**Kick-off: six-axis motion platform for the research labs**

The vehicle and human-factors labs that we equip want to shake, tilt and swing instruments under program control. They now borrow a machine that is far too large. We will design a floor-standing Stewart platform: a table on six driven legs. Our own workshop builds ten a year, and lab technicians look after them.

What it must do:
- Carry 150 kg, bolted down at the table's middle by four M8 screws on a 200 mm square. Around it, at least 800 × 700 mm of flat work surface.
- From mid-height, one motion at a time: ±150 mm up and down, ±120 mm fore-and-aft and sideways, ±12° about each axis.
- Vertical speed of 250 mm/s over the whole travel, and 3 m/s².
- Less than 0.5 mm of free play at the table as the load reverses.

Where it lives:
- Dry indoor labs with a little dust, 15 to 30 °C, on a concrete floor that may be drilled. Sessions last for hours.
- Everything except the control cabinet, moving table included, stays within a 2.2 m circle. The table's top is no higher than 1.3 m at mid-height.
- No more than 260 kg without payload, for the upper-floor labs.
- One 230 V, 16 A socket, drawing 3,600 W at most. Shop air at 6 bar is on the wall.

Safety and upkeep:
- If power, air or both fail, the loaded table stays up.
- Running into the end of travel at full speed must break nothing.
- Greasing is done in place. A faulty leg is changed without taking the table off its other legs.

The cabinet is a separate job. The aim is €40,000 per platform for parts and outside work, cabinet excluded. Processes and suppliers are open.

## Design

**What the legs must reach and push**

I put the base joints on a 630 mm radius and the table joints on 610 mm, in pairs 96 mm apart. At mid-height a leg is 970 mm long and leans 34°. Moving ±150 mm vertically takes it from 849 to 1,098 mm. Tilting 12° takes 864 to 1,075 mm, so the vertical travel sets the stroke. I give the legs 825 to 1,125 mm between limit switches, and 30 mm more to a bumper at each end.

A table circle of 400 mm would need less stroke for tilt, but none less for heave. It would also raise the leg forces from an off-centre load by half (610/400). The wide circle stays.

The moving mass is about 227 kg: 150 payload, 52 table and 25 for the upper leg ends. At the lowest point, accelerating upward, each leg carries 227 × 12.8 / (6 × 0.775) = 625 N. Tilting and sideways motion load the legs unevenly; I estimate 1.5 kN for the worst leg. The legs are therefore rated at 1.6 kN, with 3.2 kN peak.

**A screw that is its own ram**

The usual electric cylinder turns its screw and pushes a ground tube. I turn the nut instead. The 25 mm ball screw slides without turning and is itself the ram, which saves the ground tube. Two acetal bushes on its ground crests take the leg's bending off the nut. Two 12 mm rods inside the leg tube stop the screw from turning. The price is a bare screw, swept by a brush and a wiper.

Counting the whole open leg as a pinned 21 mm rod, it buckles at π² × 206,000 × 9,550 / 1,155² = 14.6 kN, over four times the peak thrust.

**Turning the nut**

At 250 mm/s, 5 mm per motor turn suits a 3,000 rpm motor. A 5 mm lead with hollow motors round the nut would need no gear. It would need a brake and an encoder for a shaft of about 50 mm, and the cost aim speaks against those. A belt needs at least 64 + 42 = 106 mm between motor and leg, and hangs everything on one side.

I choose a 20 mm lead and a bought 4:1 worm set, with only 37 mm between its axes. Two flat 315 W frameless motors share the worm shaft, one on each side. Stock brake and encoder sit on its 8 mm ends.

With efficiencies of 0.86 and 0.87, rated thrust takes 1,600 × 0.005 / (2π × 0.86 × 0.87) = 1.7 N m of the motors' 2 N m. Rotor inertia is about 0.0006 kg m². At 3 m/s² along the leg it takes 3,770 rad/s² × 0.0006 = 2.3 N m. With 1.6 N m for the worst leg, that is 3.9 of the 6 N m available briefly. The worm's flanks see an estimated 175 MPa of the 520 they bear. A preloaded pair of 71910 bearings carries the nut hub.

**Holding up the weight**

The legs can carry the table alone, and must, since air can fail. For hours of running I still take most of the steady load off the motors. A 63 mm air cylinder in the middle pushes 0.6 × 3,117 mm² = 1.87 kN, against a weight of 2.23 kN. A six-litre receiver keeps that even within about 12% over ±150 mm, quick motion included.

Each leg has a spring-applied brake of 3.2 N m. It holds 3.2 × 2π / 0.005 = 4 kN, against 479 N of standing load with the table level and no air.

**Joints that keep the motors from rolling over**

Ball joints at both ends would let a leg spin about its own axis. The motors lie 37 mm off that axis, so the head would roll over and wind up its cables. Each leg therefore has a universal joint at the foot, and a universal joint with a swivel at the head. Each joint swings ±30°.

A C45 cross turns in four needle-and-thrust bearings on hardened trunnions. Each trunnion is ground to its own reamed seat, with at most 0.01 mm of play, and numbered; an M6 thread in its cap serves to draw it out. The trunnions are pulled outward, so a leg leaves its nodes while the other five and a prop hold the table. Shop air must first be uncoupled and the cylinder bled: its 1.87 kN would lift the table without payload, (52 + 25) × 9.81 = 755 N, off the prop. Shims set the end play.

**Nothing loose in the leg**

The aluminium leg tube is clamped end to end by two M6 tie rods. At 6 N m each pulls 6 / (0.2 × 0.006) = 5 kN. Together that is three times the peak thrust, so the joint faces do not open as the load reverses.

**Table and base from stock lengths**

A 25 mm aluminium plate of the table's outline would weigh 80 kg. Three trusses of 50 × 50 × 3 mm tube, with rails of 40 mm, hold a 4.76 mm deck, and the whole table comes to about 52 kg with its work surface. A 945 × 830 mm acrylic sheet is the work surface. The payload stands on four bosses welded into the frame, which rise 0.5 mm above the sheet, so its screws never squeeze the acrylic.

The base is steel: three welded corner nodes tied by three bolted side frames. A single node is small enough to ream its pivot seats in line after welding.

**Ten a year: saw, laser, lathe and mill**

This volume pays for no casting tools. Tubes are sawn with mitres and welded; plates are laser-cut. The gear housing is milled from the block, with each crossing bore cut right through in one holding. Round leg pieces are turned. Gears, screws, motors, brakes, encoders and bearings are bought.

**Cables past a moving foot**

Two motor cables and one signal cable run down each leg and loop past the foot joint to a corner box. Their free lengths are 250, 260 and 270 mm. The plugs stand level with the tops of the beams, so that the loops pass over them. The table carries no wiring.

**Building and mending**

Corners and side frames are bolted and anchored first, and the air cylinder is stood in the middle. Each leg is built on the bench, from nut hub outward, and stood in its foot node. Then the truss is lowered on and the outer head plates close the nodes. Deck, sheet and payload come last. Each acetal bush and each cross has a grease nipple that is reached in place.

**Check against the brief**

- Payload: its four M8 on a 200 mm square are met. Under 150 kg a leg carries 625 of its rated 1,600 N with the table level. The worst leg's estimated 1.5 kN and the strength and fatigue of the table's welds aren't shown; they have to be worked out, for a height of the payload's centre of gravity that the buyer must give.
- Work surface: met, 945 × 830 mm less its screw holes.
- Travel: met. Heave reaches ±180 mm between switches; the legs stay within their stroke at ±150 mm sideways and ±15°. In the brief's motions the universal joints use 13 of their 30° each way.
- Vertical speed: met. The slowest place in the travel is the top, with 250 / 0.872 = 287 mm/s.
- Acceleration: to be tested. On paper it takes 3.9 of 6 N m, but rotor inertia and the worst leg's load are estimates.
- Free play: missed. Four needle bearings in line give 4 × 0.03 = 0.12 mm a leg, and the trunnions' seats up to 4 × 0.01 = 0.04 mm more, should the clamped caps slip. The worm's backlash, its shaft's end play and the guide rods add about 0.04 mm together; the ball nut's axial play comes on top. With the platform at the top of its travel, a sideways push at the table's top puts up to 0.80 of its force on each of two legs and on average 0.40 on the other four. The table then slips 2 × 0.80 + 4 × 0.40 = 3.2 times a leg's play: 3.2 × 0.20 = 0.64 mm, before the ball nut's share. If the caps hold, it is still 3.2 × 0.16 = 0.51 mm, and leaves nothing for the ball nut, which has 0.05 mm of radial play. Needle bearings with 0.01 mm of play and a ball nut without axial play would make it 3.2 × (0.04 + 0.04 + 0.04) = 0.38 mm even with slipping caps; the model has neither yet. Trunnions with a pilot's usual 0.04 mm of play would add 3.2 × 0.12 = 0.38 mm, so I accept the fitting time that matched ones cost.
- 2.2 m circle: met. The deck's corner reaches 841 + 120 = 961 mm from the middle, and the air receiver with its valves about 930 mm.
- Height: met, 1,138 mm.
- Mass: the budget is 205 kg and a tally of pieces gives about 231 kg. Both meet 260 kg; to be weighed.
- 3,600 W: to be tested. All legs at rated thrust and speed take 6 × 1,600 × 0.25 / 0.75 = 3.2 kW at the shafts. With motors and drives about 85% efficient, the socket would give 3.2 / 0.85 = 3.8 kW, but no motion in the brief loads all legs so. Its hardest is reaching 250 mm/s at 3 m/s² near the top, without air. The rotors then take 2.3 × 0.872 = 2.0 N m each at 314 × 0.872 = 274 rad/s, and the draw peaks at (6 × 2.0 × 274 + 227 × 12.8 × 0.25 / 0.75) / 0.85 = 5.0 kW. Over the 0.25 / 3 = 0.083 s of that ramp it averages half, 2.5 kW. The cabinet must cap its draw at 3,600 W and cover such peaks from its capacitors; how far that slows harder motion is to be tested.
- Staying up without power or air: met. A brake holds 4 kN, against 479 N with the table level and an estimated 1.5 kN for the worst leg in motion.
- End of travel: to be tested. A leg should stop in about 22 of its 30 mm, and a bumper should absorb about 40 J at 10 kN.
- Greasing and leg change: met by the layout, with the table propped and, for a leg change, the air uncoupled and bled.
- Sessions of hours at up to 30 °C: not shown. The motors' mean torque, and their heat under the touch guards, have to be worked out.
- Cost: not costed. Quotes for parts and outside work must be added up against the €40,000 before release. Sawn tube, the bought worm set, stock brake and encoder, and the screw as ram serve it.

Weak spots that stay open: the bare screw in dust, whose wear behind brush and wiper has to be tested; an air cylinder with only 3 mm of stroke left when all bumpers are pressed home, which the tolerances of frames and legs must not use up; and swivel bearings whose static rating at 10 kN must be confirmed with their maker.

Another is a hazard: drive heads that may run 40 K above the room at full load, so 70 °C in a 30 °C lab, which burns a hand. Safe touch is missed. Each needs a ventilated touch guard, whose clearance and effect on cooling have to be worked out. The model below still lacks these guards and the closer needle bearings and ball nut, and is not released until it has them all.

design.py (build123d, millimetres) builds the pieces and their assembly, and ends with product, the parts list, where each made piece names the folder of its shop programs. Its other words: bodies: what moves as one, the first standing still; joins: how the copies of a body hold; joints: a tree, each at 0 in the pose drawn; stops: copies that meet at the end of a range; loops: pins that close a linkage; couples: gears, screws, belts and cables; cables: drawn only; order: each copy with the way it comes from, and how far; show: about six seconds of the product at work; stands: false if it is held, hung or bolted down; mounted: what a wall, door or bench holds; carries: the load of its use; yearly: how many are made in a year; spec: the ratings, loads, sizes and flows of such a product; drives: what moves each axis; tools: tool points with their payload. Part 1 of 4:

FILE: design.py
"""Six-axis Stewart motion platform with ball-screw legs and a pneumatic counterbalance."""

from collections import defaultdict
from functools import cache
from math import asin, atan, atan2, cos, degrees, hypot, pi, radians, sin, sqrt, tan

from build123d import *


EDGE = 0.5  # lead-in on turned edges and bores
FIT = 0.04  # play of a pilot, taken off the spigot
PRESS = 0.04  # interference of a pressed bush, cup or hub
SEAT = 0.01  # interference of a ball bearing's ring
SLIDE = 0.02  # play of a keyed or pinned hub, taken off the shaft
LIP_PRESS = 0.3  # interference of a rubber seal, inside and outside
CORD, CORD_GROOVE = 1.5, (1.2, 2)  # O-rings, and their grooves' depth and width
SHIM_T, SHIM_PLAY = 0.46, 0.2  # shims are also cut from 0.3, 0.38, 0.61 and 0.76 stock, and chosen on assembly
WASHER_M6, WASHER_M8, WASHER_M10 = (6.4, 12, 1.6), (8.4, 16, 1.6), (10.5, 20, 2)
WIDE_WASHER_M8, HEAVY_WASHER_M8 = (8.4, 24, 2), (9, 28, 3)
ON_BASE = (Align.CENTER, Align.CENTER, Align.MIN)
UNDERSIDE = Plane.XY.reverse()
PITCH = {3: 0.5, 4: 0.7, 5: 0.8, 6: 1, 8: 1.25, 10: 1.5, 12: 1.75, 16: 2}
CLEARANCE = {3: 3.4, 4: 4.5, 5: 5.5, 6: 6.6, 8: 9, 10: 11, 12: 13.5}
COUNTERSINK = {4: 9, 5: 11.2, 8: 18}
FINE, THREAD_EDGE = 1.5, 1  # pitch and chamfer of connector seats, lock rings and rod ends


def ring(diameter, count, start=0):
    """Points on a bolt circle."""
    return [(diameter / 2 * cos(radians(start + 360 * k / count)), diameter / 2 * sin(radians(start + 360 * k / count))) for k in range(count)]


def corners(x, y):
    return [(x, y), (-x, y), (-x, -y), (x, -y)]


def stepped(z, *steps):
    """Corners (diameter, z) of a stepped shaft or bore that starts at z; each step is (diameter, where it ends)."""
    points = []
    for diameter, end in steps:
        points += [(diameter, z), (diameter, end)]
        z = end
    return points


def thread_start(diameter, z, way):
    """Corners of the chamfer with which a fine thread begins at z; the thread lies upward (way 1) or downward (-1) from there."""
    return [(diameter - 2 * THREAD_EDGE, z), (diameter, z + way * THREAD_EDGE)][::way]


def cord_groove(diameter, z):
    """Steps of a spigot up to the end of the O-ring groove that begins at z."""
    return (diameter - FIT, z), (diameter - 2 * CORD_GROOVE[0], z + CORD_GROOVE[1])


def half_section(outside, inside=(), edge=EDGE):
    """Corners (radius, z) round the half section of a turned piece, with its square outer edges broken."""
    inside = inside or [(0, outside[0][1]), (0, outside[-1][1])]
    loop = [Vector(d / 2, z) for d, z in [*outside, *reversed(inside)]]
    points = []
    for before, here, after in zip(loop[-1:] + loop, loop, loop[1:] + loop[:1]):
        come, go = here - before, after - here
        if edge and here.X and come.normalized().cross(go.normalized()).Z > 0.99 and min(come.length, go.length) > 2.4 * edge:
            points += [here - come.normalized() * edge, here + go.normalized() * edge]
        else:
            points.append(here)
    return [(round(p.X, 4), round(p.Y, 4)) for p in points]


# Skeleton
BASE_RADIUS, TABLE_RADIUS = 630, 610  # from the middle to each pair of joints
PAIR = 96  # between the two joints of a node
BASE_JOINT_Z = 152
LEAN = 20  # of the node plates, which lie in the plane of their two legs
SIDES = (0, 120, 240)
TABLE_SHIFT, TABLE_TILT = (112, 58, 922), (3, -4, 1.3)
NEUTRAL_Z = 960
# From 250 mm/s the rotors hold 30 J. With the torque off, 30 ms until the brake grips, and the rated thrust behind it, a leg stops in 22;
# in 28 if the brake is 15 ms late, and in 30 if it slips at 75%. With both, it meets the bumper with 13 J. Each bumper takes 40 J, at 10 kN
LEG_SHUT, LEG_STROKE, OVERRUN = 795, 300, 30  # between joint centres on the bumper; from limit switch to limit switch; from each switch to its bumper
LEG_OPEN = LEG_SHUT + LEG_STROKE + 2 * OVERRUN
BUMPER_GIVE = 13  # of either bumper, before metal meets metal
LEG_SPREAD = 30  # of a leg from its node's middle line, at neutral, to the nearest five degrees
JOINT_SWEEP = 30  # each way of a universal joint: about square to its plates, and about LEG_SPREAD between them
LEG_TWIST = 36  # turns the motor axis level, left or right
PAYLOAD_KG = 150

# Base: three corner plates on the floor, and three side frames of two beams between two end bars
PLATE_T, TUBE_WALL, TUBE_R = 9.53, 3, 4
BEAM_H, OUTER_BEAM_W, OUTER_BEAM_AT, INNER_BEAM_W, INNER_BEAM_AT = 40, 50, 488, 30, 433
BEAM_Z = PLATE_T + BEAM_H / 2
FOOT_W, FOOT_OUT, FOOT_IN, FOOT_INNER_W, FOOT_R = 310, 150, 165, 230, 15  # about the joints of its node
END_BAR_L, END_BAR_Y, END_BAR_BOLTS = 210, -35, (-75, 0, 75)
END_BAR_X = (FOOT_W - OUTER_BEAM_W) / 2
OUTER_BEAM_END, INNER_BEAM_END = ((at * cos(radians(30)) - FOOT_W / 2) / sin(radians(30)) for at in (OUTER_BEAM_AT, INNER_BEAM_AT))
FOOT_BOLTS = [(side * END_BAR_X, END_BAR_Y + y) for side in (1, -1) for y in END_BAR_BOLTS]
SLEEVE_D, WELD_CHAMFER = 16, 1  # the sleeves keep the screws from crushing the bars
FOOT_ANCHORS = [(-95, 142), (95, 142)]  # for M12 floor anchors
BOX_W, BOX_H, BOX_Y, BOX_EAR_T, BOX_SCREWS = 92, 56, 119, 4, [(-63, 0), (63, 0)]
SOCKET_D, SOCKET_L, SOCKET_ROW, INLET_HEIGHTS, PLUG_BODY = 17, 10, (-30, 0, 30), (14, 42), (21, 52)  # round connectors M17 x 1
SOCKET_HEIGHT = 42  # the legs' plugs stand level with the beams' tops, so that their cables pass over them
FOOT_EARTH, LUG_T = (84, 88), 0.8
FOOT_THREADS = [*((x, BOX_Y + y) for x, y in BOX_SCREWS), FOOT_EARTH]

# Nodes: x across, y from the joints toward the root, z outward
NODE_GAP, NODE_ROOT_W, NODE_TIP_W, NODE_TIP, NODE_TIP_R = 96, 192, 148, 30, 28
NODE_NOTCH_R, NODE_NOTCH_AT, NODE_ROOT_R = 22, 38, 3
NODE_TUBE_D, NODE_TUBE_WALL, NODE_TUBE_AT, NODE_WINDOW_D = 95, 5, 82, 70
NODE_TUBE_L = NODE_GAP + PLATE_T
NODE_TUBE_HOLE = NODE_TUBE_D + 0.1  # the foot tube is welded in
# The head tube carries the outer plate on a spigot, and is thick at that end for six screws
HEAD_SEAT_D, HEAD_SEAT_L, HEAD_RIM_L, HEAD_TUBE_SCREWS, HEAD_TUBE_THREAD = 94, 3, 20, ring(84, 6), 11.5
HEAD_TUBE_L = NODE_GAP + HEAD_SEAT_L
HEAD_VENT_D, HEAD_VENT_ANGLE, HEAD_VENT_AT = 8, 45, 10
HEAD_TUBE = half_section(
    stepped(0, (NODE_TUBE_D, NODE_GAP - 1), (HEAD_SEAT_D - FIT, HEAD_TUBE_L)),
    stepped(0, (NODE_TUBE_D - 2 * NODE_TUBE_WALL, HEAD_TUBE_L - HEAD_RIM_L), (NODE_WINDOW_D, HEAD_TUBE_L)),
)
HEAD_PLATE_SCREWS = [(x, NODE_TUBE_AT + y) for x, y in HEAD_TUBE_SCREWS]
NODE_JOINTS = [(-PAIR / 2, 0), (PAIR / 2, 0)]
HEAD_ROOT = 148
FOOT_OUTER_ROOT = (BASE_JOINT_Z - PLATE_T + NODE_GAP / 2 * sin(radians(LEAN))) / cos(radians(LEAN))
FOOT_INNER_ROOT = (BASE_JOINT_Z - PLATE_T - (NODE_GAP / 2 + PLATE_T) * sin(radians(LEAN))) / cos(radians(LEAN))
BAR_D, BAR_SPIGOT_D, BAR_SPIGOT_L, BAR_THREAD = 18, 12, 4, 17
BARS = [(-70, 82), (70, 82)]
HEAD_BAR = half_section(stepped(-BAR_SPIGOT_L, (BAR_SPIGOT_D - FIT, 0), (BAR_D, NODE_GAP), (BAR_SPIGOT_D - FIT, NODE_GAP + BAR_SPIGOT_L)))

# Table: three queen-post trusses; heights are above the head joints
CHORD, CHORD_AT, FRAME_Z, LOW_CHORD_Z = 50, 330, 160, -70
TOP_CHORD_Z = FRAME_Z - CHORD / 2
CHORD_END = (TABLE_RADIUS - (NODE_GAP / 2 + PLATE_T) / cos(radians(LEAN)) + TOP_CHORD_Z * tan(radians(LEAN)) - CHORD_AT / 2) / cos(radians(30))
CHORD_BEVEL = degrees(atan(tan(radians(LEAN)) / cos(radians(30))))
CHORD_BOLTS = (-300, 0, 300)
KNEE_AT, STRUT_ANGLE, POST_AT, BRACE_ANGLE = 214, 40, 178, 36
STRUT_L = (FRAME_Z - CHORD - LOW_CHORD_Z) / sin(radians(STRUT_ANGLE))
POST_L = FRAME_Z - CHORD - LOW_CHORD_Z - CHORD / 2
BRACE_L = POST_L / sin(radians(BRACE_ANGLE))
GUSSET_T = 3.04
GUSSET = [(-85, -20), (8, -20), (48, 14), (18, 50), (-55, 50), (-85, 20)]  # about the knee
RAIL = 40
RAIL_Z = FRAME_Z - RAIL / 2
SPIDER_AF = 80
SPIDER_ARM_L = CHORD_AT - CHORD / 2 - SPIDER_AF / 2
# Deck: x runs back from the front node, y to the left
DECK_TURN, DECK_FRONT, DECK_BACK, DECK_W, DECK_T = 30, -488, 457, 1370, 4.76
DECK_CUT_FROM, DECK_BACK_W = 25, 870
SHEET_W, SHEET_T = 830, 12.7
FACE_Z = FRAME_Z + DECK_T + SHEET_T
JOIST_AT, FRONT_RAIL_AT, STEP_BACK, JOIST_BOLT_AT = 390, -455, -65, 90
JOIST_L = JOIST_AT * tan(radians(60)) - (CHORD_AT + CHORD / 2) / sin(radians(30)) - DECK_FRONT
FRONT_RAIL_L = JOIST_AT - RAIL / 2 - (CHORD_AT + CHORD / 2 + FRONT_RAIL_AT * sin(radians(30))) / cos(radians(30))
STEP_L, STEP_TIE_L = STEP_BACK - DECK_FRONT, DECK_W / 2 - RAIL - JOIST_AT - RAIL / 2
CHORD_BOLT_SPOTS = [(Rot(0, 0, side - DECK_TURN) * Pos(x, -CHORD_AT)).position for side in SIDES for x in CHORD_BOLTS]
DECK_BOLTS = [(p.X, p.Y) for p in CHORD_BOLT_SPOTS if abs(p.Y) < SHEET_W / 2] + [(DECK_FRONT + JOIST_BOLT_AT, y) for y in (-JOIST_AT, JOIST_AT)]
BOSS_L, SHEET_SINK_D, SHEET_HOLE_D = 22, 26, 16
DECK_SPACER = (8.4, 14, 6)  # takes the screw's preload past the acrylic
SHEET_SINK_L = SHEET_T - DECK_SPACER[2]
# The payload stands on four bosses, which are welded through rails of the spider and rise free through deck and sheet
PAYLOAD_AT, PAYLOAD_BOSS_L, PAYLOAD_HOLE_D = 100, 58, 28
PAYLOAD_BOSS_D = 24  # under a heavy washer, the screw's 17 kN put 44 MPa on an end that bears 110 as welded
PAYLOAD_BOLTS, PAYLOAD_Z = corners(PAYLOAD_AT, PAYLOAD_AT), FRAME_Z - RAIL + PAYLOAD_BOSS_L
PAYLOAD_RAIL_END = (CHORD_AT - CHORD / 2 + PAYLOAD_AT * sin(radians(30))) / cos(radians(30))
PAYLOAD_TIE_END = PAYLOAD_AT * tan(radians(60)) - RAIL / 2 / sin(radians(30))

# Sawn tubes: section, then (x, mitre, bevel) of each end
CHORD_TUBE, RAIL_TUBE = (CHORD, CHORD), (RAIL, RAIL)
OUTER_BEAM = ((OUTER_BEAM_W, BEAM_H), (-OUTER_BEAM_END, 60, 0), (OUTER_BEAM_END, -60, 0))
INNER_BEAM = ((INNER_BEAM_W, BEAM_H), (-INNER_BEAM_END, 60, 0), (INNER_BEAM_END, -60, 0))
END_BAR = ((OUTER_BEAM_W, BEAM_H), (-END_BAR_L / 2, 0, 0), (END_BAR_L / 2, 0, 0))
TOP_CHORD = (CHORD_TUBE, (-CHORD_END, -30, -CHORD_BEVEL), (CHORD_END, 30, CHORD_BEVEL))
LOW_CHORD = (CHORD_TUBE, (-KNEE_AT, STRUT_ANGLE / 2, 0), (KNEE_AT, -STRUT_ANGLE / 2, 0))
STRUT = (CHORD_TUBE, (0, STRUT_ANGLE / 2, 0), (STRUT_L, STRUT_ANGLE - 90, 0))
POST = (CHORD_TUBE, (0, 0, 0), (POST_L, 0, 0))
BRACE = (CHORD_TUBE, (0, BRACE_ANGLE - 90, 0), (BRACE_L, BRACE_ANGLE - 90, 0))
SPIDER_ARM = (RAIL_TUBE, (0, 0, 0), (SPIDER_ARM_L, 0, 0))
JOIST = (RAIL_TUBE, (0, 0, 0), (JOIST_L, -60, 0))
FRONT_RAIL = (RAIL_TUBE, (0, 0, 0), (FRONT_RAIL_L, 30, 0))
STEP_RAIL = (RAIL_TUBE, (0, 0, 0), (STEP_L, 0, 0))
STEP_TIE = (RAIL_TUBE, (0, 0, 0), (STEP_TIE_L, 0, 0))
PAYLOAD_RAIL = (RAIL_TUBE, (RAIL / 2, 0, 0), (PAYLOAD_RAIL_END, -30, 0))
PAYLOAD_TIE = (RAIL_TUBE, (-PAYLOAD_TIE_END, -60, 0), (PAYLOAD_TIE_END, 60, 0))

# Universal joints
TRUNNION_D, TRUNNION_L, TRUNNION_SEAT_D, TRUNNION_SEAT_L, TRUNNION_CAP_D, TRUNNION_CAP_T = 12, 13.5, 25, 11, 50, 4
TRUNNION_PLAY, TRUNNION_THREAD = 0.01, 8  # each trunnion is ground to its own reamed seat; an M6 screw draws it out
TRUNNION_SCREWS = ring(37, 3, 90)
NODE_SCREWS = [(x + dx, y + dy) for x, y in NODE_JOINTS for dx, dy in TRUNNION_SCREWS]
TRUNNION = half_section(stepped(-TRUNNION_SEAT_L - TRUNNION_L, (TRUNNION_D, -TRUNNION_SEAT_L), (TRUNNION_SEAT_D - TRUNNION_PLAY, 0), (TRUNNION_CAP_D, TRUNNION_CAP_T)))
TRUNNION_ROOTS, TRUNNION_ROOT_R = [(TRUNNION_D / 2, -TRUNNION_SEAT_L), ((TRUNNION_SEAT_D - TRUNNION_PLAY) / 2, 0)], 0.5  # against quench cracks
NEEDLE_D, NEEDLE_L, NEEDLE_COLLAR_D, NEEDLE_COLLAR_T = 18, 10, 27.5, 4.2  # RAX 712, whose thrust needles run on the trunnion's shoulder
NEEDLE_PLAY = 0.03  # radial, in the bearing; axial, set by the shims under the caps
JOINT_SEAL_BORE, JOINT_SEAL_D, JOINT_SEAL_L = 26.8, 32, 5.5  # a V-ring is stretched onto each bearing's collar, with its lip on the cheek; one nipple feeds all four through the cross
CROSS_INSET = TRUNNION_SEAT_L - SHIM_T + NEEDLE_COLLAR_T + NEEDLE_PLAY
FORK_W, FORK_D, CHEEK_T, FORK_FLOOR, FORK_L, FORK_PILOT_D = 64, 50, 9.5, 34, 46, 20
FORK_SCREWS, FORK_THREAD = corners(12, 15), 9.5
CROSS_W, CROSS_L = FORK_W - 2 * CROSS_INSET, NODE_GAP + 2 * (PLATE_T - CROSS_INSET)
CROSS_D, CROSS_BODY_L, CROSS_ARM_D = 46, 28, 28
TRUNNION_AT = (CROSS_L - NEEDLE_L) / 2
CROSS = half_section(
    stepped(-CROSS_L / 2, (CROSS_ARM_D, -CROSS_BODY_L / 2), (CROSS_D, CROSS_BODY_L / 2), (CROSS_ARM_D, CROSS_L / 2)),
    stepped(-CROSS_L / 2, (NEEDLE_D, CROSS_L / 2)),
)

# Leg: stations are measured from the foot joint; x is the motor axis and y points to the upper side
TUBE_D, TUBE_BORE, TUBE_FROM, TUBE_TO, TUBE_PLAY = 76, 70, 66, 456, 0.2
TUBE_SEAT_D, TUBE_SPIGOT_D = 71, 70.9  # the lower end is bored out
# Two M6 tie rods of 8.8 clamp the tube end to end between plug and nut housing. At 6 N m they pull 10 kN together, three times the peak thrust
TIE_RODS, TIE_ROD_L, TIE_SINK_D, TIE_SINK_L, TIE_HOLE_D = ring(44, 2), 428, 17, 8.5, 8
PLUG_TOP, PLUG_CONE, PILOT_L = 72, (6, 16), 3
PLUG_FLOOR, PLUG_DISH_D, PLUG_POCKET_D, PLUG_POCKET_L = 16, 65, 29, 3.5  # room for the tail guide and its washer as the head bumper gives
PLUG_DRAIN_D = 14  # drains and vents the tube
PLUG_L = PLUG_TOP - FORK_L
PLUG = half_section(
    [*stepped(-PILOT_L, (FORK_PILOT_D - FIT, 0), (FORK_D, PLUG_CONE[0])), *stepped(PLUG_CONE[1], (TUBE_D, TUBE_FROM - FORK_L), (TUBE_SPIGOT_D, PLUG_L))],
    stepped(-PILOT_L, (PLUG_DRAIN_D, PLUG_FLOOR - PLUG_POCKET_L), (PLUG_POCKET_D, PLUG_FLOOR), (PLUG_DISH_D, PLUG_L)),
)
TUBE_L, TUBE_SEAT_L = TUBE_TO - TUBE_FROM, PLUG_TOP - TUBE_FROM + 1
LEG_TUBE = half_section(stepped(0, (TUBE_D, TUBE_L)), stepped(0, (TUBE_SEAT_D, TUBE_SEAT_L), (TUBE_BORE, TUBE_L)))
TUBE_PIN_D, TUBE_PIN_L, TUBE_PIN_AT, TUBE_NOTCH_W, TUBE_NOTCH_L = 3, 6, 453, 3.2, 5  # a pin in the nut housing clocks the tube
TAIL_BUMPER_D, TAIL_BUMPER_BORE, TAIL_BUMPER_T = 66, 34, 20  # microcellular polyurethane of 650 kg/m3
FLOOR_AT, FLOOR_T = TUBE_TO - BUMPER_GIVE + TAIL_BUMPER_T, 12  # of the nut housing; it carries bumper, rods and lower bush
# Two rods, pressed into that floor, take the screw's torque as a couple of 130 N; the tail guide runs dry on them in PTFE-lined bushes
GUIDE_RODS, GUIDE_ROD_D, GUIDE_ROD_SEAT, GUIDE_ROD_HEAD = ring(46, 2, 90), 12, 4, 10
GUIDE_ROD_AT = FORK_L + PLUG_FLOOR - GUIDE_ROD_SEAT + 0.5
GUIDE_ROD_L = FLOOR_AT + GUIDE_ROD_HEAD - GUIDE_ROD_AT
GUIDE_ROD = half_section(stepped(0, (GUIDE_ROD_D - FIT, GUIDE_ROD_L - GUIDE_ROD_HEAD), (GUIDE_ROD_D + PRESS, GUIDE_ROD_L)))
GUIDE_BUSH_BORE, GUIDE_BUSH_D = 12.05, 14  # ISO 3547
TAIL_D, TAIL_L, TAIL_FLATS, TAIL_SLOT_L, TAIL_NIP = 64, 8, 14, 20, 0.2
TAIL_GUIDE = half_section(stepped(0, (TAIL_D, TAIL_L)))
MAGNET_D, MAGNET_L, MAGNET_THREAD, MAGNET_SUNK = 5, 12, 14, 0.4  # screwed into the guide's rim
MAGNET_ANGLES = [hand * LEG_TWIST - 90 for hand in (-1, 1)]
MAGNET_OPEN = FLOOR_AT - TAIL_BUMPER_T - TAIL_L / 2  # its station with the guide on the bumper
# Each reed latches as the magnet passes its middle: open going away from its lead, closed coming back. So both leads look toward the stroke,
# and the lower switch lies the other way up. Each is let into a flat of the tube, whose ends fix its trip point
SWITCH_L, SWITCH_W, SWITCH_T, SWITCH_SUNK, SWITCH_PLAY, SWITCH_STUB = 30, 18, 10, 1, 0.2, (5, 4)
SWITCHES_AT = (MAGNET_OPEN - OVERRUN - LEG_STROKE, MAGNET_OPEN - OVERRUN)
SWITCH_FLAT, BAND_W, BAND_T = TUBE_D / 2 - SWITCH_SUNK, 10, 0.8

# Ball screw 25 x 20 with ground crests, and a keyed cylindrical nut to DIN 69051. The crests run in two greased acetal bushes, one on each side of the nut.
SCREW_D, SCREW_LEAD, SCREW_WAY = 25, 20, 27
BUSH_D, BUSH_L, BUSH_PLAY, BUSH_PRESS = 29, 50, 0.04, 0.08  # the bore is reamed again after pressing
LOWER_BUSH_AT = TUBE_TO + 1
LOWER_BUSH_L = FLOOR_AT + FLOOR_T - LOWER_BUSH_AT
# A nipple feeds each bush by a groove and a cross hole. From the lower one the screw's track carries the grease into the nut's open end
GREASE_ANGLE, GREASE_AT, GREASE_GROOVE, GREASE_HOLE_D, NIPPLE_THREAD = 135, FLOOR_AT + FLOOR_T / 2, (0.6, 4), 3, 7.5
BALL_NUT_D, BALL_NUT_L, BALL_NUT_AT = 40, 35, 11
WIPER_D, WIPER_T = 31, 5  # the wiper turns with the nut, just above it, and so follows the track; a brush ring of that size sweeps it at the nose
WIPER_AT = BALL_NUT_AT + BALL_NUT_L
NUT_KEY, NUT_KEY_AT, NUT_KEY_FLOOR = (8, 7, 14), 18.5, 17.5  # width, height, length; it stays in the hub's wall, and a worn nut slides off it downward
NUT_RING_D, NUT_RING_PINS, NUT_RING_THREAD = 42, ring(34, 2), 9  # clamps the nut in the hub
NUT_RING = half_section([*thread_start(NUT_RING_D, 0, 1), *thread_start(NUT_RING_D, BALL_NUT_AT, -1)], stepped(0, (SCREW_WAY, BALL_NUT_AT)))
HUB_BEARING, HUB_BEARINGS_AT = (50, 72, 12), 480  # a pair of 71910; the upper one stands out, and centres the gear housing
HUB_AT, HUB_BORE, RELIEF_W = 476, 26, 3
LOCK_RING_D, LOCK_RING_T, LOCK_RING_PINS, PIN_HOLE_D, PIN_HOLE_L = 62, 9, ring(56, 2, 90), 3, 4
LOCK_RING_SET_AT, SET_SCREW_L = 5, 6  # a set screw locks each of the two turning threads
LOCK_RING_AT = HUB_BEARINGS_AT + 2 * HUB_BEARING[2]
LOCK_RING = half_section([*stepped(0, (55, 1), (LOCK_RING_D, LOCK_RING_T))], stepped(0, (HUB_BEARING[0], LOCK_RING_T)))
NUT_HOUSING_FROM, HEAD_AT, NUT_HOUSING_D, FLANGE_D, FLANGE_T, HUB_ROOM_D = 426, 498, 84, 108, 8, 66
NUT_HOUSING_L, HUB_SHIM_AT = HEAD_AT - NUT_HOUSING_FROM, HUB_BEARINGS_AT - SHIM_T
SLEEVE_L, FLOOR_Z, BUMPER_POCKET = TUBE_TO - NUT_HOUSING_FROM, FLOOR_AT - NUT_HOUSING_FROM, (TAIL_BUMPER_BORE - 1, TAIL_BUMPER_D + 2)
NUT_HOUSING = half_section(
    stepped(0, (NUT_HOUSING_D, NUT_HOUSING_L - FLANGE_T), (FLANGE_D, NUT_HOUSING_L)),
    stepped(
        0,
        (TUBE_D + TUBE_PLAY, SLEEVE_L),
        (SCREW_WAY, LOWER_BUSH_AT - NUT_HOUSING_FROM),
        (BUSH_D, FLOOR_Z + FLOOR_T),
        (HUB_ROOM_D, HUB_SHIM_AT - NUT_HOUSING_FROM),
        (HUB_BEARING[1] - 2 * SEAT, NUT_HOUSING_L),
    ),
)
FLANGE_CIRCLE = 96
FLANGE_SCREWS = corners(*ring(FLANGE_CIRCLE, 1, 90 - LEG_TWIST)[0])
FLANGE_HOLES = [hole for turn in (-1, 0, 1) for hole in ring(FLANGE_CIRCLE, 2, 2 * turn * LEG_TWIST)]  # four of the six serve a left leg, four a right one

# Worm gear set, 4 : 1, right-handed, form ZA: a hardened and ground worm, and a bronze wheel that is throated to it. It runs in 60 ml of polyglycol oil.
# The rated thrust puts 5.9 N m on the wheel, and 175 MPa on flanks that bear 520 (DIN 3996)
MODULE, PRESSURE_ANGLE, BACKLASH, TIP_CLEARANCE = 2, 20, 0.1, 0.4
WORM_STARTS, WORM_D, WORM_W, WORM_HUB_D, WORM_PIN_D, WORM_PIN_AT = 6, 26, 28, 20, 4, 21
WHEEL_TEETH, WHEEL_W, WHEEL_BORE, WHEEL_BOSS_D, WHEEL_ENDS = 24, 14, 34, 44, (-19, 10)
WORM_LEAD, WHEEL_D = pi * MODULE * WORM_STARTS, MODULE * WHEEL_TEETH
MOTOR_AT, MOTOR_Y = 565, -(WORM_D + WHEEL_D) / 2
WHEEL_KEY, WHEEL_KEY_DEPTH = (6, 4, 20), 2.5  # DIN 6885-3
WHEEL_NUT = (32, 46, 9)  # thread, outside, height
WHEEL_SHIM_BORE, WHEEL_SHIM_T = 36, 0.91  # one or two, 0.3 to 1.4 in all, chosen by the contact mark to centre the throat on the worm within 0.05
HUB_SEAL, NOSE_SEAL = (45, 60, 7), (30, 42, 7)  # DIN 3760, under and over the wheel
HUB_SEAT = (HUB_BEARINGS_AT - HUB_AT, LOCK_RING_AT - HUB_AT - 1)
HUB_SCREWED = (HUB_SEAT[1] + RELIEF_W, LOCK_RING_AT + LOCK_RING_T - HUB_AT + THREAD_EDGE)
WHEEL_SEAT = (MOTOR_AT + WHEEL_ENDS[0] - WHEEL_SHIM_T - HUB_AT, MOTOR_AT + WHEEL_ENDS[1] - HUB_AT - 1)
WHEEL_SCREWED = (WHEEL_SEAT[1] + RELIEF_W, WHEEL_SEAT[1] + 1 + WHEEL_NUT[2])
WHEEL_KEY_AT = MOTOR_AT + sum(WHEEL_ENDS) / 2 - HUB_AT
HUB_L, HUB_TRACK_FROM, HUB_COLLAR_D, HUB_RELIEF_D, NUT_RELIEF_D = 122, 40, 56, 47.5, NUT_RING_D + 0.6
NUT_HUB = half_section(
    [
        *stepped(0, (HUB_COLLAR_D, HUB_SEAT[0]), (HUB_BEARING[0] + SEAT, HUB_SEAT[1]), (HUB_RELIEF_D, HUB_SCREWED[0])),
        (HUB_BEARING[0], HUB_SCREWED[0]),
        *thread_start(HUB_BEARING[0], HUB_SCREWED[1], -1),
        (HUB_BEARING[0] - 2 * THREAD_EDGE, HUB_TRACK_FROM),
        *stepped(HUB_TRACK_FROM, (HUB_SEAL[0], WHEEL_SEAT[0]), (WHEEL_BORE - SLIDE, WHEEL_SEAT[1]), (WHEEL_NUT[0] - 2.2, WHEEL_SCREWED[0])),
        (WHEEL_NUT[0], WHEEL_SCREWED[0]),
        *thread_start(WHEEL_NUT[0], WHEEL_SCREWED[1], -1),
        (NOSE_SEAL[0], HUB_L),
    ],
    stepped(0, (NUT_RING_D, NUT_RING_THREAD), (NUT_RELIEF_D, NUT_RING_THREAD + RELIEF_W), (BALL_NUT_D, WIPER_AT), (WIPER_D, WIPER_AT + WIPER_T), (HUB_BORE, HUB_L)),
)

# Gear housing, with the shelf for the junction box on its upper side
HOUSING_W, HOUSING_UNDER, HOUSING_OVER, HOUSING_L, HOUSING_R, HOUSING_CROWN_R = 76, 64, 38, 104, 8, 36
SHELF_TO, SHELF_T = 114, 12
HOUSING_SEAT_D, HOUSING_SEAT_L = HUB_BEARING[1] + SLIDE, LOCK_RING_AT - HEAD_AT  # G7 on the upper bearing
HOUSING_BORE, LOCK_RING_ROOM, HUB_SEAL_TO, CROSS_BORE, FLANGE_THREAD = 56, 18, 27, 42, 14.5
OIL_PLUG, OIL_PLUG_L, BREATHER_AT, DRAIN_AT = (10, 1), 8, 78, 33  # thread and pitch; the oil is filled through the breather's hole
MOTOR_Z = MOTOR_AT - HEAD_AT
CAN_SCREWS, CAN_THREAD = corners(15, 28), 9.5
NOSE_D, NOSE_L, NOSE_FLANGE_D, NOSE_FLANGE_T, NOSE_SPIGOT_L, NOSE_CORD_AT = 48, 66, 75, 6, 14, -5
NOSE_SCREWS, NOSE_THREAD = ring(67, 4), 9.5
BRUSH_AT = NOSE_L - WIPER_T - 1
NOSE_AT = HEAD_AT + HOUSING_L
NOSE = half_section(
    stepped(-NOSE_SPIGOT_L, *cord_groove(HOUSING_BORE, NOSE_CORD_AT), (HOUSING_BORE - FIT, 0), (NOSE_FLANGE_D, NOSE_FLANGE_T), (NOSE_D, NOSE_L)),
    stepped(
        -NOSE_SPIGOT_L,
        (NOSE_SEAL[1], NOSE_SEAL[2] - NOSE_SPIGOT_L),
        (NOSE_SEAL[0] + 4, -1),
        (SCREW_WAY, BRUSH_AT - BUSH_L),
        (BUSH_D, BRUSH_AT),
        (WIPER_D, NOSE_L),
    ),
)
BUSH, LOWER_BUSH = (BUSH_L, BUSH_L / 2), (LOWER_BUSH_L, GREASE_AT - LOWER_BUSH_AT)  # length, and height of the grease groove

# Twin frameless motors on one shaft
SHAFT_BEARING, SHAFT_SEAL, SHAFT_SHIM_BORE = (15, 32, 9), (15, 25, 5), 27  # 6002, in the gear's oil; DIN 3760, behind it
CAN_D, CAN_L, CAN_FLOOR, CAN_SPIGOT_L, CAN_GROOVES, CAN_GROOVE_W = 128, 46, 6, 10, (10, 20), 2
STATOR_D, STATOR_BORE, STACK_L, STATOR_AT, WINDING_D, WINDING_ENDS = 110, 79, 16, 14, 102, (6, 9)
CAN_BORE, CAN_CORD_AT, CAN_PORT_D, CAN_PORT_AT, PORT_SEAT_L = 23, -4, 16, 35, 1
PORT_SEAT_FROM = CAN_GROOVES[-1] + CAN_GROOVE_W
# The earth core is screwed to the can itself, in a pocket of its rim, over 3 from the potted winding
EARTH_POCKET, EARTH_POCKET_AT, EARTH_POCKET_L, CAN_EARTH, CAN_EARTH_THREAD = (14, 20, 4.5), (55.5, 0), 7, (58, 5.5), 8.5
SHAFT_SHIM_AT = SHAFT_BEARING[2] - CAN_SPIGOT_L
CAN = half_section(
    stepped(
        -CAN_SPIGOT_L,
        *cord_groove(CROSS_BORE, CAN_CORD_AT),
        (CROSS_BORE - FIT, 0),
        *(step for z in CAN_GROOVES for step in ((CAN_D, z), (CAN_D - 2, z + CAN_GROOVE_W))),
        (CAN_D, CAN_L),
    ),
    stepped(
        -CAN_SPIGOT_L,
        (SHAFT_BEARING[1] - 2 * SEAT, SHAFT_SHIM_AT + SHIM_T),
        (CAN_BORE, CAN_FLOOR - SHAFT_SEAL[2]),
        (SHAFT_SEAL[1], CAN_FLOOR),
        (WINDING_D + 4, STATOR_AT),
        (STATOR_D, CAN_L),
    ),
)
SHIELD_T, SHIELD_PILOT_L, SHIELD_BORE, SHIELD_SCREWS, SHIELD_THREAD = 6, 2, 16, ring(119, 4, 45), 11.5
SHIELD = half_section(stepped(-SHIELD_PILOT_L, (STATOR_D - 3 * FIT, 0), (CAN_D, SHIELD_T)), stepped(-SHIELD_PILOT_L, (SHIELD_BORE, SHIELD_T)))
CAP_W, CAP_R, CAP_L, CAP_BORE, CAP_ROOM = 80, 22, 34, 68, 31
CAP_SLOT = 12  # open to the rim: the cap goes on over the lead, which runs straight out through a split grommet
CAP_SCREWS, CAP_SINK_D, CAP_SINK_L = corners(28.5, 28.5), 8, 11.5
UNIT_D, UNIT_SCREWS, BRAKE_L, ENCODER_D, ENCODER_L, ENCODER_FLANGE_T = 62, ring(54, 3, 90), 24, 46, 22, 3
UNIT_HUB_D, UNIT_HUB_TO, UNIT_SET_AT = 18, 30, 27  # the hubs of brake and encoder stand out behind, each with a set screw on the shaft's flat
WORM_END = HOUSING_W / 2 - CAN_SPIGOT_L  # both bearings are pressed on against the worm
ROTOR_SEAT_D, ROTOR_FROM, ROTOR_TO = 12, 45, HOUSING_W / 2 + STATOR_AT + STACK_L
ROTOR_NUT, ROTOR_NUT_PITCH, ROTOR_RELIEF_W = (10, 18, 7), 0.75, 2  # thread, outside, height
ROTOR_SCREWED = (ROTOR_TO, ROTOR_TO + WASHER_M10[2] + ROTOR_NUT[2] + 1)
SHOULDER_WASHER = (12, 18, 1.2)  # DIN 988, hardened. Between it and the nut's washer, 15 N m on the nut put 65 MPa on the hub
STUB_D, STUB_FLAT, STUB_FLAT_FROM, SHAFT_END = 8, 3, 91, HOUSING_W / 2 + CAN_L + SHIELD_T + UNIT_HUB_TO
KEY, KEY_AT, KEY_DEPTH, KEYWAY_TO = (4, 4, 16), 56, 2.5, 7.8  # DIN 6885 A
HALF_SHAFT = stepped(
    0,
    (SHAFT_BEARING[0] + SEAT, ROTOR_FROM),
    (ROTOR_SEAT_D - SLIDE, ROTOR_TO - ROTOR_RELIEF_W),
    (ROTOR_NUT[0] - 1.2, ROTOR_TO),
    (ROTOR_NUT[0], ROTOR_SCREWED[1]),
    (STUB_D, SHAFT_END),
)[1:]
MOTOR_SHAFT = half_section([*((d, -z) for d, z in reversed(HALF_SHAFT)), *HALF_SHAFT], edge=0.4)
ROTOR_BORE, ROTOR_HUB_L = 66, ROTOR_TO - ROTOR_FROM - SHOULDER_WASHER[2]
ROTOR_RECESS, ROTOR_RECESS_L = (24, 60), 11  # leaves less for the brake to stop
PULLER_THREADS = ring(44, 2, 90)  # two M5 draw the rotor out against its magnets' pull
ROTOR_HUB = half_section(
    stepped(0, (28, ROTOR_HUB_L - STACK_L - 2), (ROTOR_BORE + 4, ROTOR_HUB_L - STACK_L), (ROTOR_BORE - FIT, ROTOR_HUB_L)),
    stepped(0, (ROTOR_SEAT_D, ROTOR_HUB_L)),
)

# Junction box, hung under the shelf: z runs down the leg from its rim
JUNCTION_D, JUNCTION_H, JUNCTION_R, JUNCTION_THREAD = 56, 30, 8, 9.5
JUNCTION_Y = SHELF_TO - JUNCTION_D / 2
JUNCTION_LEDGE, JUNCTION_FLOOR, POCKET_R = 14, 22, 5
JUNCTION_POCKETS = [(56, 50, 0, JUNCTION_LEDGE), (38, 50, 0, JUNCTION_FLOOR), (56, 22, 14, JUNCTION_FLOOR)]  # width, length, middle, depth
JUNCTION_SCREWS = [(-33, 0), (33, 0)]
# Five keyed M12 connectors to IEC 61076-2-101: each shell is screwed into the floor, and its insert is soldered to the board and slides into it
PORTS = {"brake": (10, -11), "encoder": (-10, -11), "upper switch": (0, 14), "lower switch": (-19, 14), "signal": (19, 14)}
SHELL_D, SHELL_THREAD, SHELL_HEX, SHELL_L, INSERT_D, INSERT_PLAY = 12, JUNCTION_H - JUNCTION_FLOOR, (15, 3.5), 12, 8.2, 0.1
LEAD_PLUG_D, LEAD_PLUG_FROM, LEAD_PLUG_TO, LEAD_GRIP = 15, 4.5, 40, 12  # a plug grips that much of its lead
BOARD_W, BOARD_D, BOARD_T, BOARD_R, BOARD_HOLE_D, BOARD_THREAD = 54, 48, 1.6, 5, 3.2, 6
BOARD_SCREWS = [(-23, -7), (23, -7)]

# Swivel under the head fork: z runs down the leg from the fork's base
SWIVEL_BEARING = (15, 35, 11)  # a pair of 7202
RING_D, RING_L, RING_CONE, RING_ROOM_D, RING_SHOULDER, SWIVEL_THREAD_D = 58, 30, (48, 6), 28, 18, 45
RING_FLOOR, RING_RELIEF_D, RING_SET_AT = 4, SWIVEL_THREAD_D + 0.6, 24.5
SWIVEL_RING = half_section(
    [*stepped(-PILOT_L, (FORK_PILOT_D - FIT, 0)), (RING_CONE[0], 0), *stepped(RING_CONE[1], (RING_D, RING_L))],
    stepped(-PILOT_L, (0, RING_FLOOR), (RING_ROOM_D, RING_SHOULDER), (RING_RELIEF_D, RING_SHOULDER + RELIEF_W), (SWIVEL_THREAD_D, RING_L)),
)
COLLAR_D, COLLAR_L, COLLAR_NECK, COLLAR_GAP = 56, 55, RING_L - RING_SHOULDER + 0.5, 0.2  # clear of the ring at both ends: the thread clamps the bearings
BUMPER_SEAT_AT, BUMPER_SEAT_L, HEAD_BUMPER_D, HEAD_BUMPER_BORE = 31, 3, 44, 30  # polyurethane of 90 Shore A
COLLAR_ROOM_D = 51  # the bumper swells in it, and the nose follows it in
COLLAR_VENT_D, COLLAR_VENT_AT, COLLAR_VENTS = 5, 49, (150, 330)  # they take a hook spanner too
SWIVEL_COLLAR = half_section(
    [
        *thread_start(SWIVEL_THREAD_D, COLLAR_GAP, 1),
        (SWIVEL_THREAD_D, COLLAR_NECK - RELIEF_W),
        *stepped(COLLAR_NECK - RELIEF_W, (SWIVEL_THREAD_D - 2.5, COLLAR_NECK), (COLLAR_D, COLLAR_L)),
    ],
    stepped(COLLAR_GAP, (SWIVEL_BEARING[1] - SEAT, 2 * SWIVEL_BEARING[2]), (29, BUMPER_SEAT_AT), (HEAD_BUMPER_D, BUMPER_SEAT_AT + BUMPER_SEAT_L), (COLLAR_ROOM_D, COLLAR_L)),
)
SWIVEL_AT = FORK_L + RING_SHOULDER
SWIVEL_NUT_D, SWIVEL_NUT_T, SCREW_TOP = 25, 7, SWIVEL_AT - 10
HEAD_BUMPER_T = LEG_SHUT - NOSE_AT - NOSE_L - SWIVEL_AT - BUMPER_SEAT_AT
HEAD_BUMPER = half_section(stepped(0, (HEAD_BUMPER_D + LIP_PRESS, HEAD_BUMPER_T)), stepped(0, (HEAD_BUMPER_BORE, HEAD_BUMPER_T)))
TAIL_AT = LEG_OPEN - FLOOR_AT + TAIL_BUMPER_T + TAIL_L  # from the head joint to the screw's lower end

# Counterbalance: a short-capped cylinder of 63 bore, whose rear face is that of ISO 15552. From bumper to bumper the legs use 436 of its stroke, and 469 with the bumpers pressed home
AIR_BORE, AIR_STROKE, AIR_ROD_D, AIR_W, AIR_END_L, AIR_NOSE_L, PISTON_L = 63, 475, 20, 75, 19, 30, 20
AIR_L, AIR_SCREWS, AIR_ROD_L, AIR_PORT = 2 * AIR_END_L + PISTON_L + AIR_STROKE, corners(28.25, 28.25), 642, 58
AIR_SPIGOT_D, AIR_SPIGOT_L = 45, 4
BALL_D, BALL_AT, BALL_STUD_L, BALL_THREAD_L, SOCKET_THREAD_L = 30, 21, 50, 20, 20
PAD_D, PAD_T, PAD_ANCHORS = 110, 22, ring(80, 2)
PAD = half_section(stepped(0, (PAD_D, PAD_T)))
ADAPTER_D, ADAPTER_STEM, ADAPTER_L = 100, 2, 12
ADAPTER_FLOOR = ADAPTER_L - AIR_SPIGOT_L - 0.5
ADAPTER = half_section(
    [*thread_start(16, -BALL_THREAD_L, 1), (16, -RELIEF_W), *stepped(-RELIEF_W, (13.5, 0), (30, ADAPTER_STEM), (ADAPTER_D, ADAPTER_L))],
    stepped(-BALL_THREAD_L, (0, ADAPTER_FLOOR), (AIR_SPIGOT_D, ADAPTER_L)),
)
TANK_D, TANK_L, TANK_DOME, TANK_Z, TANK_AT, TANK_ALONG = 165, 290, 32, 180, 808, -10
SLEEPER, SADDLE, SADDLES_AT, CRADLE_SCREWS = (175, 65, 55), (160, 45, 80), (-80, 80), (-62, 62)
SLEEPER_HOLE_D, SLEEPER_SINK_D, SADDLE_PILOT = 6, 10, (3.5, 27)
VALVE_ALONG, VALVE_SCREWS, VALVE_OUT, VALVE_BRACKET_T = -145, (-15, 15), 90, 3
RIVET_NUT_D, RIVET_NUT_L, RIVET_NUT_HEAD = 7, 11, 1
BEAM_HOLES = [*(VALVE_ALONG + x for x in VALVE_SCREWS), -60, -15]  # in each outer beam; those that take no rivet nut vent the welds


def lathe_sketch(points):
    with BuildSketch(Plane.XZ) as sketch:
        Polygon(*points, align=None)
    return sketch.sketch


def tapped(size, depth):
    """A blind tapped hole at the current places, drilled three pitches deeper than its thread."""
    Hole(size / 2, depth)
    Hole((size - PITCH[size]) / 2, depth + 3 * PITCH[size])


def radial(angle, radius, z):
    """A plane on the outside of a round piece, facing out."""
    out = Vector(cos(radians(angle)), sin(radians(angle)))
    return Plane(out * radius + Vector(0, 0, z), x_dir=(0, 0, 1), z_dir=out)


def box_section(width, height):
    """Section of a drawn tube that runs along x."""
    with BuildSketch(Plane.YZ) as sketch:
        RectangleRounded(width, height, TUBE_R)
        RectangleRounded(width - 2 * TUBE_WALL, height - 2 * TUBE_WALL, TUBE_R - TUBE_WALL, mode=Mode.SUBTRACT)
    return sketch.sketch


def saw_cut(x, mitre=0, bevel=0):
    """The plane of a cut through a tube along x, facing +x."""
    return Plane((x, 0, 0), z_dir=(1, -tan(radians(mitre)), -tan(radians(bevel))))


def sawn_tube(section, start, end, holes=(), walls=(1,), diameter=SLEEVE_D):
    """A tube along x between two cuts (x, mitre, bevel), with holes for sleeves or bosses; their welds lie in chamfers, and are dressed flush."""
    with BuildPart() as tube:
        extrude(box_section(*section), max(-start[0], end[0]) + 2 * CHORD, both=True)
        split(bisect_by=saw_cut(*start), keep=Keep.TOP)
        split(bisect_by=saw_cut(*end), keep=Keep.BOTTOM)
        for mouth in (Plane((x, 0, wall * section[1] / 2), z_dir=(0, 0, wall)) for x in holes for wall in walls):
            with Locations(mouth):
                CounterSinkHole(diameter / 2, diameter / 2 + WELD_CHAMFER, 2 * TUBE_WALL, 90)
    return tube.part


def key_outline(key, floor, *heights):
    """Round-ended keys or keyways (width, height, length) that lie along z, on a floor that far out on +x."""
    with BuildSketch(Plane.YZ.offset(floor)) as sketch, Locations(*((0, z) for z in heights)):
        SlotOverall(key[2], key[0], rotation=90)
    return sketch.sketch


def annulus(diameters, z):
    """The outline of a ring-shaped pocket between two diameters, at that height."""
    with BuildSketch(Plane.XY.offset(z)) as sketch:
        Circle(diameters[1] / 2)
        Circle(diameters[0] / 2, mode=Mode.SUBTRACT)
    return sketch.sketch


# Base pieces


@cache
def make_outer_beam():
    with BuildPart() as beam:
        add(sawn_tube(*OUTER_BEAM))
        with Locations(*((x, 0, BEAM_H / 2) for x in BEAM_HOLES)):
            Hole(RIVET_NUT_D / 2, 2 * TUBE_WALL)
    return beam.part


@cache
def make_inner_beam():
    return sawn_tube(*INNER_BEAM)


@cache
def make_end_bar():
    return sawn_tube(*END_BAR, END_BAR_BOLTS, walls=(1, -1))


@cache
def make_sleeve():
    with BuildPart() as sleeve:
        Cylinder(SLEEVE_D / 2, BEAM_H, align=ON_BASE)
        Hole(CLEARANCE[8] / 2)
    return sleeve.part


@cache
def make_foot_plate():
    half = [(FOOT_W / 2, -FOOT_OUT), (FOOT_W / 2, END_BAR_Y + END_BAR_L / 2), (FOOT_INNER_W / 2, FOOT_IN)]
    with BuildPart() as plate:
        with BuildSketch() as outline:
            Polygon(*half, *((-x, y) for x, y in reversed(half)), align=None)
            fillet(outline.vertices(), FOOT_R)
        extrude(amount=PLATE_T)
        for spots, diameter in ((FOOT_BOLTS, 8), (FOOT_ANCHORS, CLEARANCE[12]), (FOOT_THREADS, 6)):
            with Locations(*spots):
                Hole(diameter / 2)
    return plate.part


def node_plate(root, window, cap_face):
    """A cheek of a node: two trunnion seats at the tip, whose caps lie on cap_face, and the opening of the tube."""
    with BuildPart() as plate:
        with BuildSketch() as outline:
            Polygon((-NODE_TIP_W / 2, -NODE_TIP), (NODE_TIP_W / 2, -NODE_TIP), (NODE_ROOT_W / 2, root), (-NODE_ROOT_W / 2, root), align=None)
            fillet(outline.vertices().group_by(Axis.Y)[0], NODE_TIP_R)
            fillet(outline.vertices().group_by(Axis.Y)[-1], NODE_ROOT_R)
            with Locations((0, -NODE_NOTCH_AT)):
                Circle(NODE_NOTCH_R, mode=Mode.SUBTRACT)
            with Locations((0, NODE_TUBE_AT)):
                Circle(window / 2, mode=Mode.SUBTRACT)
        extrude(amount=PLATE_T)
        with Locations(cap_face), Locations(*NODE_JOINTS):
            CounterSinkHole(TRUNNION_SEAT_D / 2, TRUNNION_SEAT_D / 2 + EDGE, PLATE_T, 90)
        with Locations(*NODE_SCREWS):
            Hole(4 / 2)
    return plate.part


@cache
def make_foot_outer_plate():
    return node_plate(FOOT_OUTER_ROOT, NODE_TUBE_HOLE, Plane.XY.offset(PLATE_T))


@cache
def make_foot_inner_plate():
    return node_plate(FOOT_INNER_ROOT, NODE_WINDOW_D, UNDERSIDE)


@cache
def make_foot_tube():
    with BuildPart() as tube:
        Cylinder(NODE_TUBE_D / 2, NODE_TUBE_L, align=ON_BASE)
        Hole(NODE_TUBE_D / 2 - NODE_TUBE_WALL)
    return tube.part


# Table pieces


@cache
def make_head_outer_plate():
    with BuildPart() as plate:
        add(node_plate(HEAD_ROOT, NODE_WINDOW_D, Plane.XY.offset(PLATE_T)))
        with Locations(Pos(0, NODE_TUBE_AT) * Rot(180, 0, 0)):
            Hole(HEAD_SEAT_D / 2, HEAD_SEAT_L)
        chamfer(plate.edges().filter_by(GeomType.CIRCLE).group_by(Axis.Z)[0].sort_by(SortBy.RADIUS)[-1], EDGE)
        with Locations(*((x, y, PLATE_T) for x, y in HEAD_PLATE_SCREWS)):
            CounterSinkHole(CLEARANCE[5] / 2, COUNTERSINK[5] / 2, PLATE_T, 90)
        with Locations(*((x, y, PLATE_T) for x, y in BARS)):
            CounterSinkHole(BAR_SPIGOT_D / 2, COUNTERSINK[8] / 2, PLATE_T, 90)
    return plate.part


HEAD_VENT = radial(HEAD_VENT_ANGLE, NODE_TUBE_D / 2, HEAD_VENT_AT)

@cache
def make_head_tube():
    with BuildPart() as tube:
        revolve(lathe_sketch(HEAD_TUBE), Axis.Z)
        with Locations(*((x, y, HEAD_TUBE_L) for x, y in HEAD_TUBE_SCREWS)):
            tapped(5, HEAD_TUBE_THREAD)
        with Locations(HEAD_VENT):
            Hole(HEAD_VENT_D / 2, 2 * NODE_TUBE_WALL)
    return tube.part


@cache
def make_head_inner_plate():
    with BuildPart() as plate:
        add(node_plate(HEAD_ROOT, NODE_WINDOW_D, UNDERSIDE))
        with Locations(*BARS):
            Hole(BAR_SPIGOT_D / 2)
    return plate.part


@cache
def make_head_bar():
    with BuildPart() as bar:
        revolve(lathe_sketch(HEAD_BAR), Axis.Z)
        with Locations((0, 0, NODE_GAP + BAR_SPIGOT_L)):
            tapped(8, BAR_THREAD)
    return bar.part


@cache
def make_top_chord():
    return sawn_tube(*TOP_CHORD, CHORD_BOLTS)


@cache
def make_deck_boss():
    with BuildPart() as boss:
        Cylinder(SLEEVE_D / 2, BOSS_L, align=ON_BASE)
        Hole(8 / 2)
    return boss.part


@cache
def make_low_chord():
    return sawn_tube(*LOW_CHORD)


@cache
def make_strut():
    return sawn_tube(*STRUT)


@cache
def make_post():
    return sawn_tube(*POST)


@cache
def make_brace():
    return sawn_tube(*BRACE)


@cache
def make_spider_arm():
    return sawn_tube(*SPIDER_ARM)


@cache
def make_joist():
    """Drilled through, so that it serves on either side; the lower hole vents it."""
    return sawn_tube(*JOIST, [JOIST_BOLT_AT], walls=(1, -1))


@cache
def make_front_rail():
    return sawn_tube(*FRONT_RAIL)


@cache
def make_step_rail():
    return sawn_tube(*STEP_RAIL)


@cache
def make_step_tie():
    return sawn_tube(*STEP_TIE)


@cache
def make_payload_rail():
    return sawn_tube(*PAYLOAD_RAIL, [PAYLOAD_AT], walls=(1, -1), diameter=PAYLOAD_BOSS_D)


@cache
def make_payload_tie():
    return sawn_tube(*PAYLOAD_TIE, [-PAYLOAD_AT, PAYLOAD_AT], walls=(1, -1), diameter=PAYLOAD_BOSS_D)


@cache
def make_payload_boss():
    with BuildPart() as boss:
        Cylinder(PAYLOAD_BOSS_D / 2, PAYLOAD_BOSS_L, align=ON_BASE)
        Hole(CLEARANCE[8] / 2)
    return boss.part


@cache
def make_gusset():
    with BuildPart() as gusset:
        with BuildSketch():
            Polygon(*GUSSET, align=None)
        extrude(amount=GUSSET_T)
    return gusset.part


@cache
def make_spider_hub():
    with BuildPart() as hub:
        with BuildSketch():
            RegularPolygon(SPIDER_AF / 2, 6, major_radius=False)
        extrude(amount=RAIL)
        Hole(16 / 2)
    return hub.part


@cache
def make_deck():
    half = [(DECK_FRONT, -DECK_W / 2), (DECK_CUT_FROM, -DECK_W / 2), (DECK_BACK, -DECK_BACK_W / 2)]
    with BuildPart() as deck:
        with BuildSketch() as outline:
            Polygon(*half, *((x, -y) for x, y in reversed(half)), align=None)
            fillet(outline.vertices(), 5)
        extrude(amount=DECK_T)
        with Locations(*DECK_BOLTS):
            Hole(CLEARANCE[8] / 2)
        with Locations(*PAYLOAD_BOLTS):
            Hole(PAYLOAD_HOLE_D / 2)
    return deck.part


@cache
def make_top_sheet():
    with BuildPart() as sheet:
        with BuildSketch(), Locations(((DECK_FRONT + DECK_BACK) / 2, 0)):
            RectangleRounded(DECK_BACK - DECK_FRONT, SHEET_W, 5)
        extrude(amount=SHEET_T)
        with Locations(*((x, y, SHEET_T) for x, y in DECK_BOLTS)):
            CounterBoreHole(SHEET_HOLE_D / 2, SHEET_SINK_D / 2, SHEET_SINK_L)
        with Locations(*PAYLOAD_BOLTS):
            Hole(PAYLOAD_HOLE_D / 2)
    return sheet.part


# Universal joint pieces


@cache
def make_trunnion():
    with BuildPart() as trunnion:
        with BuildSketch(Plane.XZ) as section:
            Polygon(*TRUNNION, align=None)
            fillet([section.vertices().sort_by_distance(root)[0] for root in TRUNNION_ROOTS], TRUNNION_ROOT_R)
        revolve(axis=Axis.Z)
        with Locations((0, 0, TRUNNION_CAP_T)), Locations(*TRUNNION_SCREWS):
            CounterSinkHole(CLEARANCE[4] / 2, COUNTERSINK[4] / 2, TRUNNION_CAP_T, 90)
        with Locations((0, 0, TRUNNION_CAP_T)):
            tapped(6, TRUNNION_THREAD)
    return trunnion.part


def shim(bore, outside, holes=(), thickness=SHIM_T):
    with BuildPart() as washer:
        Cylinder(outside / 2, thickness, align=ON_BASE)
        Hole(bore / 2)
        for place in holes:
            with Locations(place):
                Hole(CLEARANCE[4] / 2)
    return washer.part


@cache
def make_trunnion_shim():
    """Sets the joint's end play, whatever the gap that welding leaves between the node plates."""
    return shim(TRUNNION_SEAT_D + 2 * EDGE, TRUNNION_CAP_D, TRUNNION_SCREWS)


@cache
def make_cross():
    with BuildPart() as cross:
        revolve(lathe_sketch(CROSS), Axis.Z)
        Box(CROSS_W, 2 * CROSS_D, 2 * CROSS_L, mode=Mode.INTERSECT)
        with Locations(Plane.YZ.offset(CROSS_W / 2), Plane.YZ.offset(-CROSS_W / 2).reverse()):
            CounterSinkHole(NEEDLE_D / 2, NEEDLE_D / 2 + EDGE, CROSS_W / 2, 90)
        with Locations(radial(90, CROSS_D / 2, 0)):
            Hole(6 / 2, CROSS_D / 2)  # grease nipple
    return cross.part


@cache
def make_fork():
    """The eye's axis is x, and the base lies toward +z."""
    with BuildPart() as fork:
        with BuildSketch(Plane.YZ):
            Circle(FORK_D / 2)
            Rectangle(FORK_D, FORK_L, align=(Align.CENTER, Align.MIN))
        extrude(amount=FORK_W / 2, both=True)
        with Locations((0, 0, FORK_FLOOR)):
            Box(FORK_W - 2 * CHEEK_T, 2 * FORK_D, 2 * FORK_L, align=(Align.CENTER, Align.CENTER, Align.MAX), mode=Mode.SUBTRACT)
        with Locations(Plane.YZ.offset(FORK_W / 2), Plane.YZ.offset(-FORK_W / 2).reverse()):
            CounterSinkHole(TRUNNION_SEAT_D / 2, TRUNNION_SEAT_D / 2 + EDGE, CHEEK_T, 90)
        with Locations(Plane.YZ), Locations(*TRUNNION_SCREWS):
            Hole(4 / 2)
        with Locations((0, 0, FORK_L)):
            CounterSinkHole(FORK_PILOT_D / 2, FORK_PILOT_D / 2 + EDGE, FORK_L - FORK_FLOOR, 90)
            with Locations(*FORK_SCREWS):
                Hole(CLEARANCE[5] / 2, FORK_L - FORK_FLOOR)
    return fork.part


# Leg pieces


@cache
def make_plug():
    with BuildPart() as plug:
        revolve(lathe_sketch(PLUG), Axis.Z)
        with Locations(UNDERSIDE), Locations(*FORK_SCREWS):
            tapped(5, FORK_THREAD)
        with Locations(UNDERSIDE), Locations(*TIE_RODS):
            CounterBoreHole(CLEARANCE[6] / 2, TIE_SINK_D / 2, TIE_SINK_L)
        with Locations(*((x, y, PLUG_FLOOR) for x, y in GUIDE_RODS)):
            Hole(GUIDE_ROD_D / 2, GUIDE_ROD_SEAT)
        chamfer(plug.edges(Select.LAST).filter_by(GeomType.CIRCLE).group_by(Axis.Z)[-1], EDGE)
    return plug.part


@cache
def make_leg_tube():
    with BuildPart() as tube:
        revolve(lathe_sketch(LEG_TUBE), Axis.Z)
        with BuildSketch(Plane.YZ.offset(SWITCH_FLAT)), Locations(*((0, at - TUBE_FROM) for at in SWITCHES_AT)):
            Rectangle(TUBE_D, SWITCH_L + SWITCH_PLAY)
        extrude(amount=2 * SWITCH_SUNK, mode=Mode.SUBTRACT)
        with BuildSketch(Plane.YZ), Locations((0, TUBE_L)):
            SlotOverall(2 * TUBE_NOTCH_L, TUBE_NOTCH_W, rotation=90)
        extrude(amount=TUBE_D, mode=Mode.SUBTRACT)
    return tube.part


@cache
def make_guide_rod():
    with BuildPart() as rod:
        revolve(lathe_sketch(GUIDE_ROD), Axis.Z)
    return rod.part
